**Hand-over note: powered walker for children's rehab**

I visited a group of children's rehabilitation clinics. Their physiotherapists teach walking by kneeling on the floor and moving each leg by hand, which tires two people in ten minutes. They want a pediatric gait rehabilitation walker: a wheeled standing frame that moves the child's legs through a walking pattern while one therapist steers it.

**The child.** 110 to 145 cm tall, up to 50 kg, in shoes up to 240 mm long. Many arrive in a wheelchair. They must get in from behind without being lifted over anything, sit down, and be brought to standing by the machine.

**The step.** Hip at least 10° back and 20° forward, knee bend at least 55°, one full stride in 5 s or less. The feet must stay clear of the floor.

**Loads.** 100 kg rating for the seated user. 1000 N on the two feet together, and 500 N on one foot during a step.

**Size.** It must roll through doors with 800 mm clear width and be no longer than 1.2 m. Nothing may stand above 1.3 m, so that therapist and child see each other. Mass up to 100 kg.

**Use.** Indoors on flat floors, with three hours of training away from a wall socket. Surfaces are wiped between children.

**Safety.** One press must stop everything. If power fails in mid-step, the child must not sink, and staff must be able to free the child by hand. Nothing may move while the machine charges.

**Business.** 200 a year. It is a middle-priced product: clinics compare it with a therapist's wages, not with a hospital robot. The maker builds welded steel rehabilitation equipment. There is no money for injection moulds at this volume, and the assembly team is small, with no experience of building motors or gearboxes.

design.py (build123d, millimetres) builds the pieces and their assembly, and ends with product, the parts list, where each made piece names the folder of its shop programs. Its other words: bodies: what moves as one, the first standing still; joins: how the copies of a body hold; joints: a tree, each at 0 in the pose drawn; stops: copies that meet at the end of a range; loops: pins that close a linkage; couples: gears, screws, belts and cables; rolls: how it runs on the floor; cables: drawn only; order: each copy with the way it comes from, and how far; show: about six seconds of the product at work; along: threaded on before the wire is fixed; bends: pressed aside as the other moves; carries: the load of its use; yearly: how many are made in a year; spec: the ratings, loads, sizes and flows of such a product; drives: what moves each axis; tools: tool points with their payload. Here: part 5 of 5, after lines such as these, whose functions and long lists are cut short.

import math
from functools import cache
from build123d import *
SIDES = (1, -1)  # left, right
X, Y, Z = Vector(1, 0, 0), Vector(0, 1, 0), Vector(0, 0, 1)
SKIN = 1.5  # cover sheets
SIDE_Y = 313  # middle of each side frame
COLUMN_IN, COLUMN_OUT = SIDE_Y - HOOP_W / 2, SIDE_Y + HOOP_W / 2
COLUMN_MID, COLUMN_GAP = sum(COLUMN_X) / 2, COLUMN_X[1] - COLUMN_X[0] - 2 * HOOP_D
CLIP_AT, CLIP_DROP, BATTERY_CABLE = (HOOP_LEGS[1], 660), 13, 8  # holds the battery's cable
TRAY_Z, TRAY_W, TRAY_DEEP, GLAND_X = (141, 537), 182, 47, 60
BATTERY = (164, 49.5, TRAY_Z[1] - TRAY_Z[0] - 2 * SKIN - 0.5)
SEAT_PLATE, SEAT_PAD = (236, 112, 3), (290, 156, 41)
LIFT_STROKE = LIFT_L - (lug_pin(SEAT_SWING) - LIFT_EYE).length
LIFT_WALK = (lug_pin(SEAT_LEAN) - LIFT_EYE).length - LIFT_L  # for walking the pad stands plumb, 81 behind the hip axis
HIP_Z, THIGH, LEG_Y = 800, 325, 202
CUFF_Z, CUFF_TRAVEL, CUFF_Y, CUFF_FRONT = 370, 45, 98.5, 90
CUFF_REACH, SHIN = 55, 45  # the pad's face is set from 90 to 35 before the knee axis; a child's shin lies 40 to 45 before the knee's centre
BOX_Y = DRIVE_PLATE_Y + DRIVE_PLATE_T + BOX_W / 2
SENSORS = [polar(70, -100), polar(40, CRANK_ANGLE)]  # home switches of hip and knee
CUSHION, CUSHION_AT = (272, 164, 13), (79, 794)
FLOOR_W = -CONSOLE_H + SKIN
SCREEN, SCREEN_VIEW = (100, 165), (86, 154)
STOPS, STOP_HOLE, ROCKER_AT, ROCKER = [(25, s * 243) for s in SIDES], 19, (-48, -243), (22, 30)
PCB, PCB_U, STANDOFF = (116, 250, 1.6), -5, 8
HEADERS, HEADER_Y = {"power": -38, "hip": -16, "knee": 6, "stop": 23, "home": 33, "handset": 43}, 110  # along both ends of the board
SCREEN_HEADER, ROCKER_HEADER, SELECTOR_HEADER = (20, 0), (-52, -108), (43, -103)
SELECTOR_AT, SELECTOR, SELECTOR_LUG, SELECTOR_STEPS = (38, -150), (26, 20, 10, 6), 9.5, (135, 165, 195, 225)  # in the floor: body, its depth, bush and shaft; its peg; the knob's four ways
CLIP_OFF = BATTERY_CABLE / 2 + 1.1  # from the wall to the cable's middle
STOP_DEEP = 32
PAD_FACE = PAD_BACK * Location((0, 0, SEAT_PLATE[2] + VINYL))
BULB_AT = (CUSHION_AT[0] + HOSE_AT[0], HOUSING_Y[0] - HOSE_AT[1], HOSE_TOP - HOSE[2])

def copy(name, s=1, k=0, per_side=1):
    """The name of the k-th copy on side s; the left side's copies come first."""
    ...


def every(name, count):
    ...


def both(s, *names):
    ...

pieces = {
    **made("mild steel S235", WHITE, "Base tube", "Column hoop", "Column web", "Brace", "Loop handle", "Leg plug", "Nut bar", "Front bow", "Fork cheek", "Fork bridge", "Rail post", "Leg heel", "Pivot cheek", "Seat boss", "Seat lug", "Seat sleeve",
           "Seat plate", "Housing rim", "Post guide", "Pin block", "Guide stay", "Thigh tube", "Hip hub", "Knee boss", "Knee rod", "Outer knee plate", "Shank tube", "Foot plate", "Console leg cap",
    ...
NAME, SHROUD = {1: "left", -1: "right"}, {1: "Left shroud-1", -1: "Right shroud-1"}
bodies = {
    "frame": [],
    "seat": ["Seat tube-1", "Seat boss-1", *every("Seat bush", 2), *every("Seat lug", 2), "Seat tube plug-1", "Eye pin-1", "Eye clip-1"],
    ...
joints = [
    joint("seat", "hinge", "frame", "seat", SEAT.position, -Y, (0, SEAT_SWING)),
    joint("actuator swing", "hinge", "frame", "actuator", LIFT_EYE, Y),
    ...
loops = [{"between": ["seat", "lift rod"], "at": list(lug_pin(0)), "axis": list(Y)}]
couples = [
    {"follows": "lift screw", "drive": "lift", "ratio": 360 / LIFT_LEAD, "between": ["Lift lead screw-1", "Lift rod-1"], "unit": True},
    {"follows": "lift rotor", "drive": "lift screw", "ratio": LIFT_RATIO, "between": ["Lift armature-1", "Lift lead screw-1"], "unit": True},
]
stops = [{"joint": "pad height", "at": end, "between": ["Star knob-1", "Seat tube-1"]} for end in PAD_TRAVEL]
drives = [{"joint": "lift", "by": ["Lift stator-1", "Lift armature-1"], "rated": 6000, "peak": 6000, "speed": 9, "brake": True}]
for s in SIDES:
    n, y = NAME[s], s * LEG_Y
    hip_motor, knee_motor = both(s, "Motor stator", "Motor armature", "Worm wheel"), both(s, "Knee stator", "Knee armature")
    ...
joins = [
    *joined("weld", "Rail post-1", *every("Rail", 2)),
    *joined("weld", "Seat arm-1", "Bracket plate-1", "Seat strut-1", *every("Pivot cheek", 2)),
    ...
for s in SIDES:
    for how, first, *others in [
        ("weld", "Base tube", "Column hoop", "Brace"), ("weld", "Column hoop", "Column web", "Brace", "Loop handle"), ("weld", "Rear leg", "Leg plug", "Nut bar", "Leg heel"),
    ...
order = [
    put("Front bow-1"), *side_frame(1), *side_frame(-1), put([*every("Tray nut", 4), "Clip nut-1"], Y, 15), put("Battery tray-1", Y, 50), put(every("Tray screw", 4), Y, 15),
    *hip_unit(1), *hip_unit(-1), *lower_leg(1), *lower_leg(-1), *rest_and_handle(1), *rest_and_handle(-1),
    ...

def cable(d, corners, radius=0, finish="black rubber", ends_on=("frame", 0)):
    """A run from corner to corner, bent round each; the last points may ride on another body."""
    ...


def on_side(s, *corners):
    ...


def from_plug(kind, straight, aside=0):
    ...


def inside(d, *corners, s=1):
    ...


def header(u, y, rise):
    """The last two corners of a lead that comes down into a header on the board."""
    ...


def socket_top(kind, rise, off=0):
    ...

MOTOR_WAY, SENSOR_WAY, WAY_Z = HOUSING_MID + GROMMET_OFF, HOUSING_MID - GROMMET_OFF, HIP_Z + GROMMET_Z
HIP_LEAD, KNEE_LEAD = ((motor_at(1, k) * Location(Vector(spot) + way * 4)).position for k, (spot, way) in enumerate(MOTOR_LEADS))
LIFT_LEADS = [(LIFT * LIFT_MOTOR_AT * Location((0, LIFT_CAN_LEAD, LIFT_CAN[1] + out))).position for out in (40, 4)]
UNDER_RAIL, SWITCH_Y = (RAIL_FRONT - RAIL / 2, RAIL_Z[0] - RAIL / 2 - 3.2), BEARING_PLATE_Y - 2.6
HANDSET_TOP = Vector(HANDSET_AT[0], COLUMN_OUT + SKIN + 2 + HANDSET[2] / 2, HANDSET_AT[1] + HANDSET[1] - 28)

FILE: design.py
# Rails: the battery gives 25.6 V through its own 30 A fuse and two cores of 2.5 mm2 to header J1. Two more cores of 0.75 mm2 lead from the charger's socket to its fused charging port.
#   Motor rail, 25.6 V, 30 A (40 A for a second), to which U2 holds the motors' sum: from J1 through fuse F1, relay K1 and the make contact of relay K2.
#   The stop loop runs through the power switch, both stop buttons and the bridge in the charging socket's cap, all in series: nothing moves while charging.
#   It feeds the coils of K1 and K2 and the gate drivers' rail (12 V, 1 A, converter U4), precharges the motor rail, is read by U2, and through gate U3 inhibits all bridges.
#   Logic rail, 5 V, 1 A: from J1 through fuse F2, the power switch and converter U1.
# Brake: when a stop, a trip or the loss of power drops K2, its break contact lays the motor rail across 0.235 ohm, and every turning motor feeds that through its bridge's diodes.
#   From full speed a joint runs on 2.4 degrees, or 3.4 if all four turn, with the relay's 20 ms.
# Each motor has a bridge of four 2.2 milliohm MOSFETs with gate resistors on two IR2104 drivers, a 3 milliohm shunt in its lead with an amplifier for U2 and for a pair of comparators,
#   and a cable of 2 x 1.5 mm2 with four screened cores for its Hall encoder, the screen on their 0 V: lift J2, left hip J3, left knee J4, right hip J5, right knee J6.
#   The worms and the actuator's wrap spring hold without current; its limit switches lie in its motor's leads.
# Trip: the force selector on J15 sets the comparators to 4.5, 6, 8 or 10.6 A for each motor, but a clamp keeps the lift's at 8 A or less (3400, 4500, 6000 and again 6000 N); a broken lead lowers the limit.
#   Any trip clears a latch, which inhibits all bridges and drops K2. U2 can't set it again: only a stop button, pressed and released, or the power switch does.
# Home switches: 5 V and two inputs on J7 (left) and J8 (right); at every step U2 checks its count against them. Each Hall and home input has a 2k2 pull-up, a filter of 22 microseconds and a Schmitt trigger.
# Stop buttons J9 and J10, power switch J11, handset J12, touchscreen J13.
# Each lead from the console's top has a service loop, so that the floor can be let down by 200 with all leads plugged.
cables = [
    cable(BATTERY_CABLE, on_side(-1, *from_plug("Battery", 30), (396, 266, 676), (320, COLUMN_IN - CLIP_OFF, CLIP_AT[1]), (200, COLUMN_IN - CLIP_OFF, CLIP_AT[1]), (COLUMN_MID + GLAND_X, SIDE_Y, 600), (COLUMN_MID + GLAND_X, SIDE_Y, TRAY_Z[0] + SKIN + BATTERY[2])), 30),
    cable(6, [*from_plug("Lift", 30), (396, 266, 676), (260, 274, 676), (260, 274, UNDER_RAIL[1] - 6), (UNDER_RAIL[0], 240, UNDER_RAIL[1]), (UNDER_RAIL[0], 70, UNDER_RAIL[1]), (414, 34, 430), (414, 34, 208), *LIFT_LEADS], 28, ends_on=("actuator", 3)),
    cable(4, [*from_plug("Handset", 40), (446, 204, 636), (310, HANDSET_TOP.Y, 636), (HANDSET_TOP.X, HANDSET_TOP.Y, 636), HANDSET_TOP], 45, "white plastic"),
    inside(3, *socket_top("Charger", -22), (8, 225, -22), *socket_top("Battery", -22, 8)[::-1], s=-1),
    inside(2, (STOPS[0][0] + 5, STOPS[0][1], -STOP_DEEP), (STOPS[0][0] + 5, STOPS[0][1], -45), (-78, 248, -45), (-78, 200, -24), *socket_top("Charger", -24, -4)[::-1], s=-1),
    inside(3, *socket_top("Handset", -23), *header(HEADERS["handset"], HEADER_Y, -18)),
    *[inside(1.6, (ROCKER_AT[0] + pole * 5, ROCKER_AT[1], -20), (ROCKER_AT[0] + pole * 5, ROCKER_AT[1], -31 - pole), (-100, ROCKER_AT[1], -31 - pole), (-100, -125, -26 - pole), *header(ROCKER_HEADER[0] + pole * 1.25, ROCKER_HEADER[1], -22 - pole)) for pole in SIDES],
    inside(3, *[(*SELECTOR_AT, w) for w in (FLOOR_W + SELECTOR[1], -17)], *header(*SELECTOR_HEADER, -17)),
    inside(3, (3 - SCREEN[0] / 2, -60, -9), (-68, -60, -9), (-68, 60, -20), (PCB_U + SCREEN_HEADER[0], 60, -22), *header(*SCREEN_HEADER, -22)),
]
for s in SIDES:
    cables += [
        cable(6, on_side(s, *from_plug("Hip", 28), (398, 244, 668), (328, 252, 668), (272, MOTOR_WAY + 3.3, WAY_Z), (177, MOTOR_WAY + 3.3, WAY_Z), (177, BOX_Y, HIP_LEAD.Z - 32), HIP_LEAD - Z * 32, HIP_LEAD), 26),
        cable(6, on_side(s, *from_plug("Knee", 24), (398, 200, 680), (336, 232, 680), (284, MOTOR_WAY - 3.3, WAY_Z), (KNEE_LEAD.X, MOTOR_WAY - 3.3, WAY_Z), KNEE_LEAD - Z * 15, KNEE_LEAD), 22),
        *[cable(3, on_side(s, *from_plug("Home", 16, off), (428, 246 + off, 718 + off), (392, 178 + off, 694 + off), (290, SENSOR_WAY + off, WAY_Z + off), (190, SENSOR_WAY + off, WAY_Z + off), (130, SWITCH_Y, HIP_Z + z), (x + 4.5, SWITCH_Y, HIP_Z + z)), 36)
          for (x, z), off in zip(SENSORS, (-2, 2))],
        *[inside(5, *socket_top(kind, -13), *header(HEADERS[name], HEADER_Y, -9), s=s) for name, kind in (("power", "Lift"), ("hip", "Hip"), ("knee", "Knee"))],
        inside(3, *socket_top("Home", -12), *header(HEADERS["home"], HEADER_Y, -12), s=s),
        inside(2, (*STOPS[0], -STOP_DEEP), (*STOPS[0], -42), (-70, 246, -42), (-70, 190, -28), (-30, 140, -28), *header(HEADERS["stop"], HEADER_Y, -22), s=s),
    ]

product = {
    "name": "Child-size powered gait trainer",
    "yearly": 200,
    "pieces": pieces,
    "bodies": bodies,
    "joins": joins,
    "joints": joints,
    "stops": stops,
    "loops": loops,
    "couples": couples,
    "drives": drives,
    "rolls": {"along": [1, 0, 0], "wheels": [[f"{NAME[s]} {end} wheel", copy(piece, s)] for s in SIDES for end, piece in (("front", "Front wheel"), ("rear", "Castor wheel"))]},
    "tools": [{"on": "Seat cover-1", "at": list((PAD_FACE * Location((0, 0, SEAT_PAD[2]))).position), "payload_kg": 100}],
    "carries": [{"on": ["Seat cover-1"], "newtons": 1000}, {"on": every("Foot plate", 2), "newtons": 1000}],
    "bends": [[copy("Slot brush", s), link] for s in SIDES for link in both(s, "Thigh tube", "Knee rod")],
    "cables": cables,
    "order": order,
    "show": [
        {"move": {"lift": -LIFT_STROKE}, "seconds": 0.9},
        {"move": {"lift": LIFT_WALK}, "seconds": 0.9},
        {"move": {f"{NAME[s]} cuff reach": SHIN - CUFF_FRONT for s in SIDES}, "seconds": 0.4},
        *[{"move": {f"{NAME[s]} hip": hip, f"{NAME[s]} knee": knee, f"{NAME[-s]} hip": other, f"{NAME[-s]} knee": stance}, "seconds": seconds}
          for s in SIDES for hip, knee, other, stance, seconds in ((20, 60, 0, 5, 0.8), (22, 12, -11, 12, 1.1))],
        {"move": {f"{NAME[s]} {name}": 0 for s in SIDES for name in ("hip", "knee")}, "seconds": 0.5},
    ],
    "spec": {
        "size": [1000, 680, 1050], "grams": 82000, "volts": 25.6, "watts": 600,
        "flows": [  # from each hand bulb, whose own valves hold the air and let it out, to the bladder of its hip cushion
            {"of": "air", "bar": 0.2, "in": [BULB_AT[0], s * BULB_AT[1], BULB_AT[2]], "out": [CUSHION_AT[0], s * BULB_AT[1], CUSHION_AT[1]], "bore": 2} for s in SIDES],
    },
}
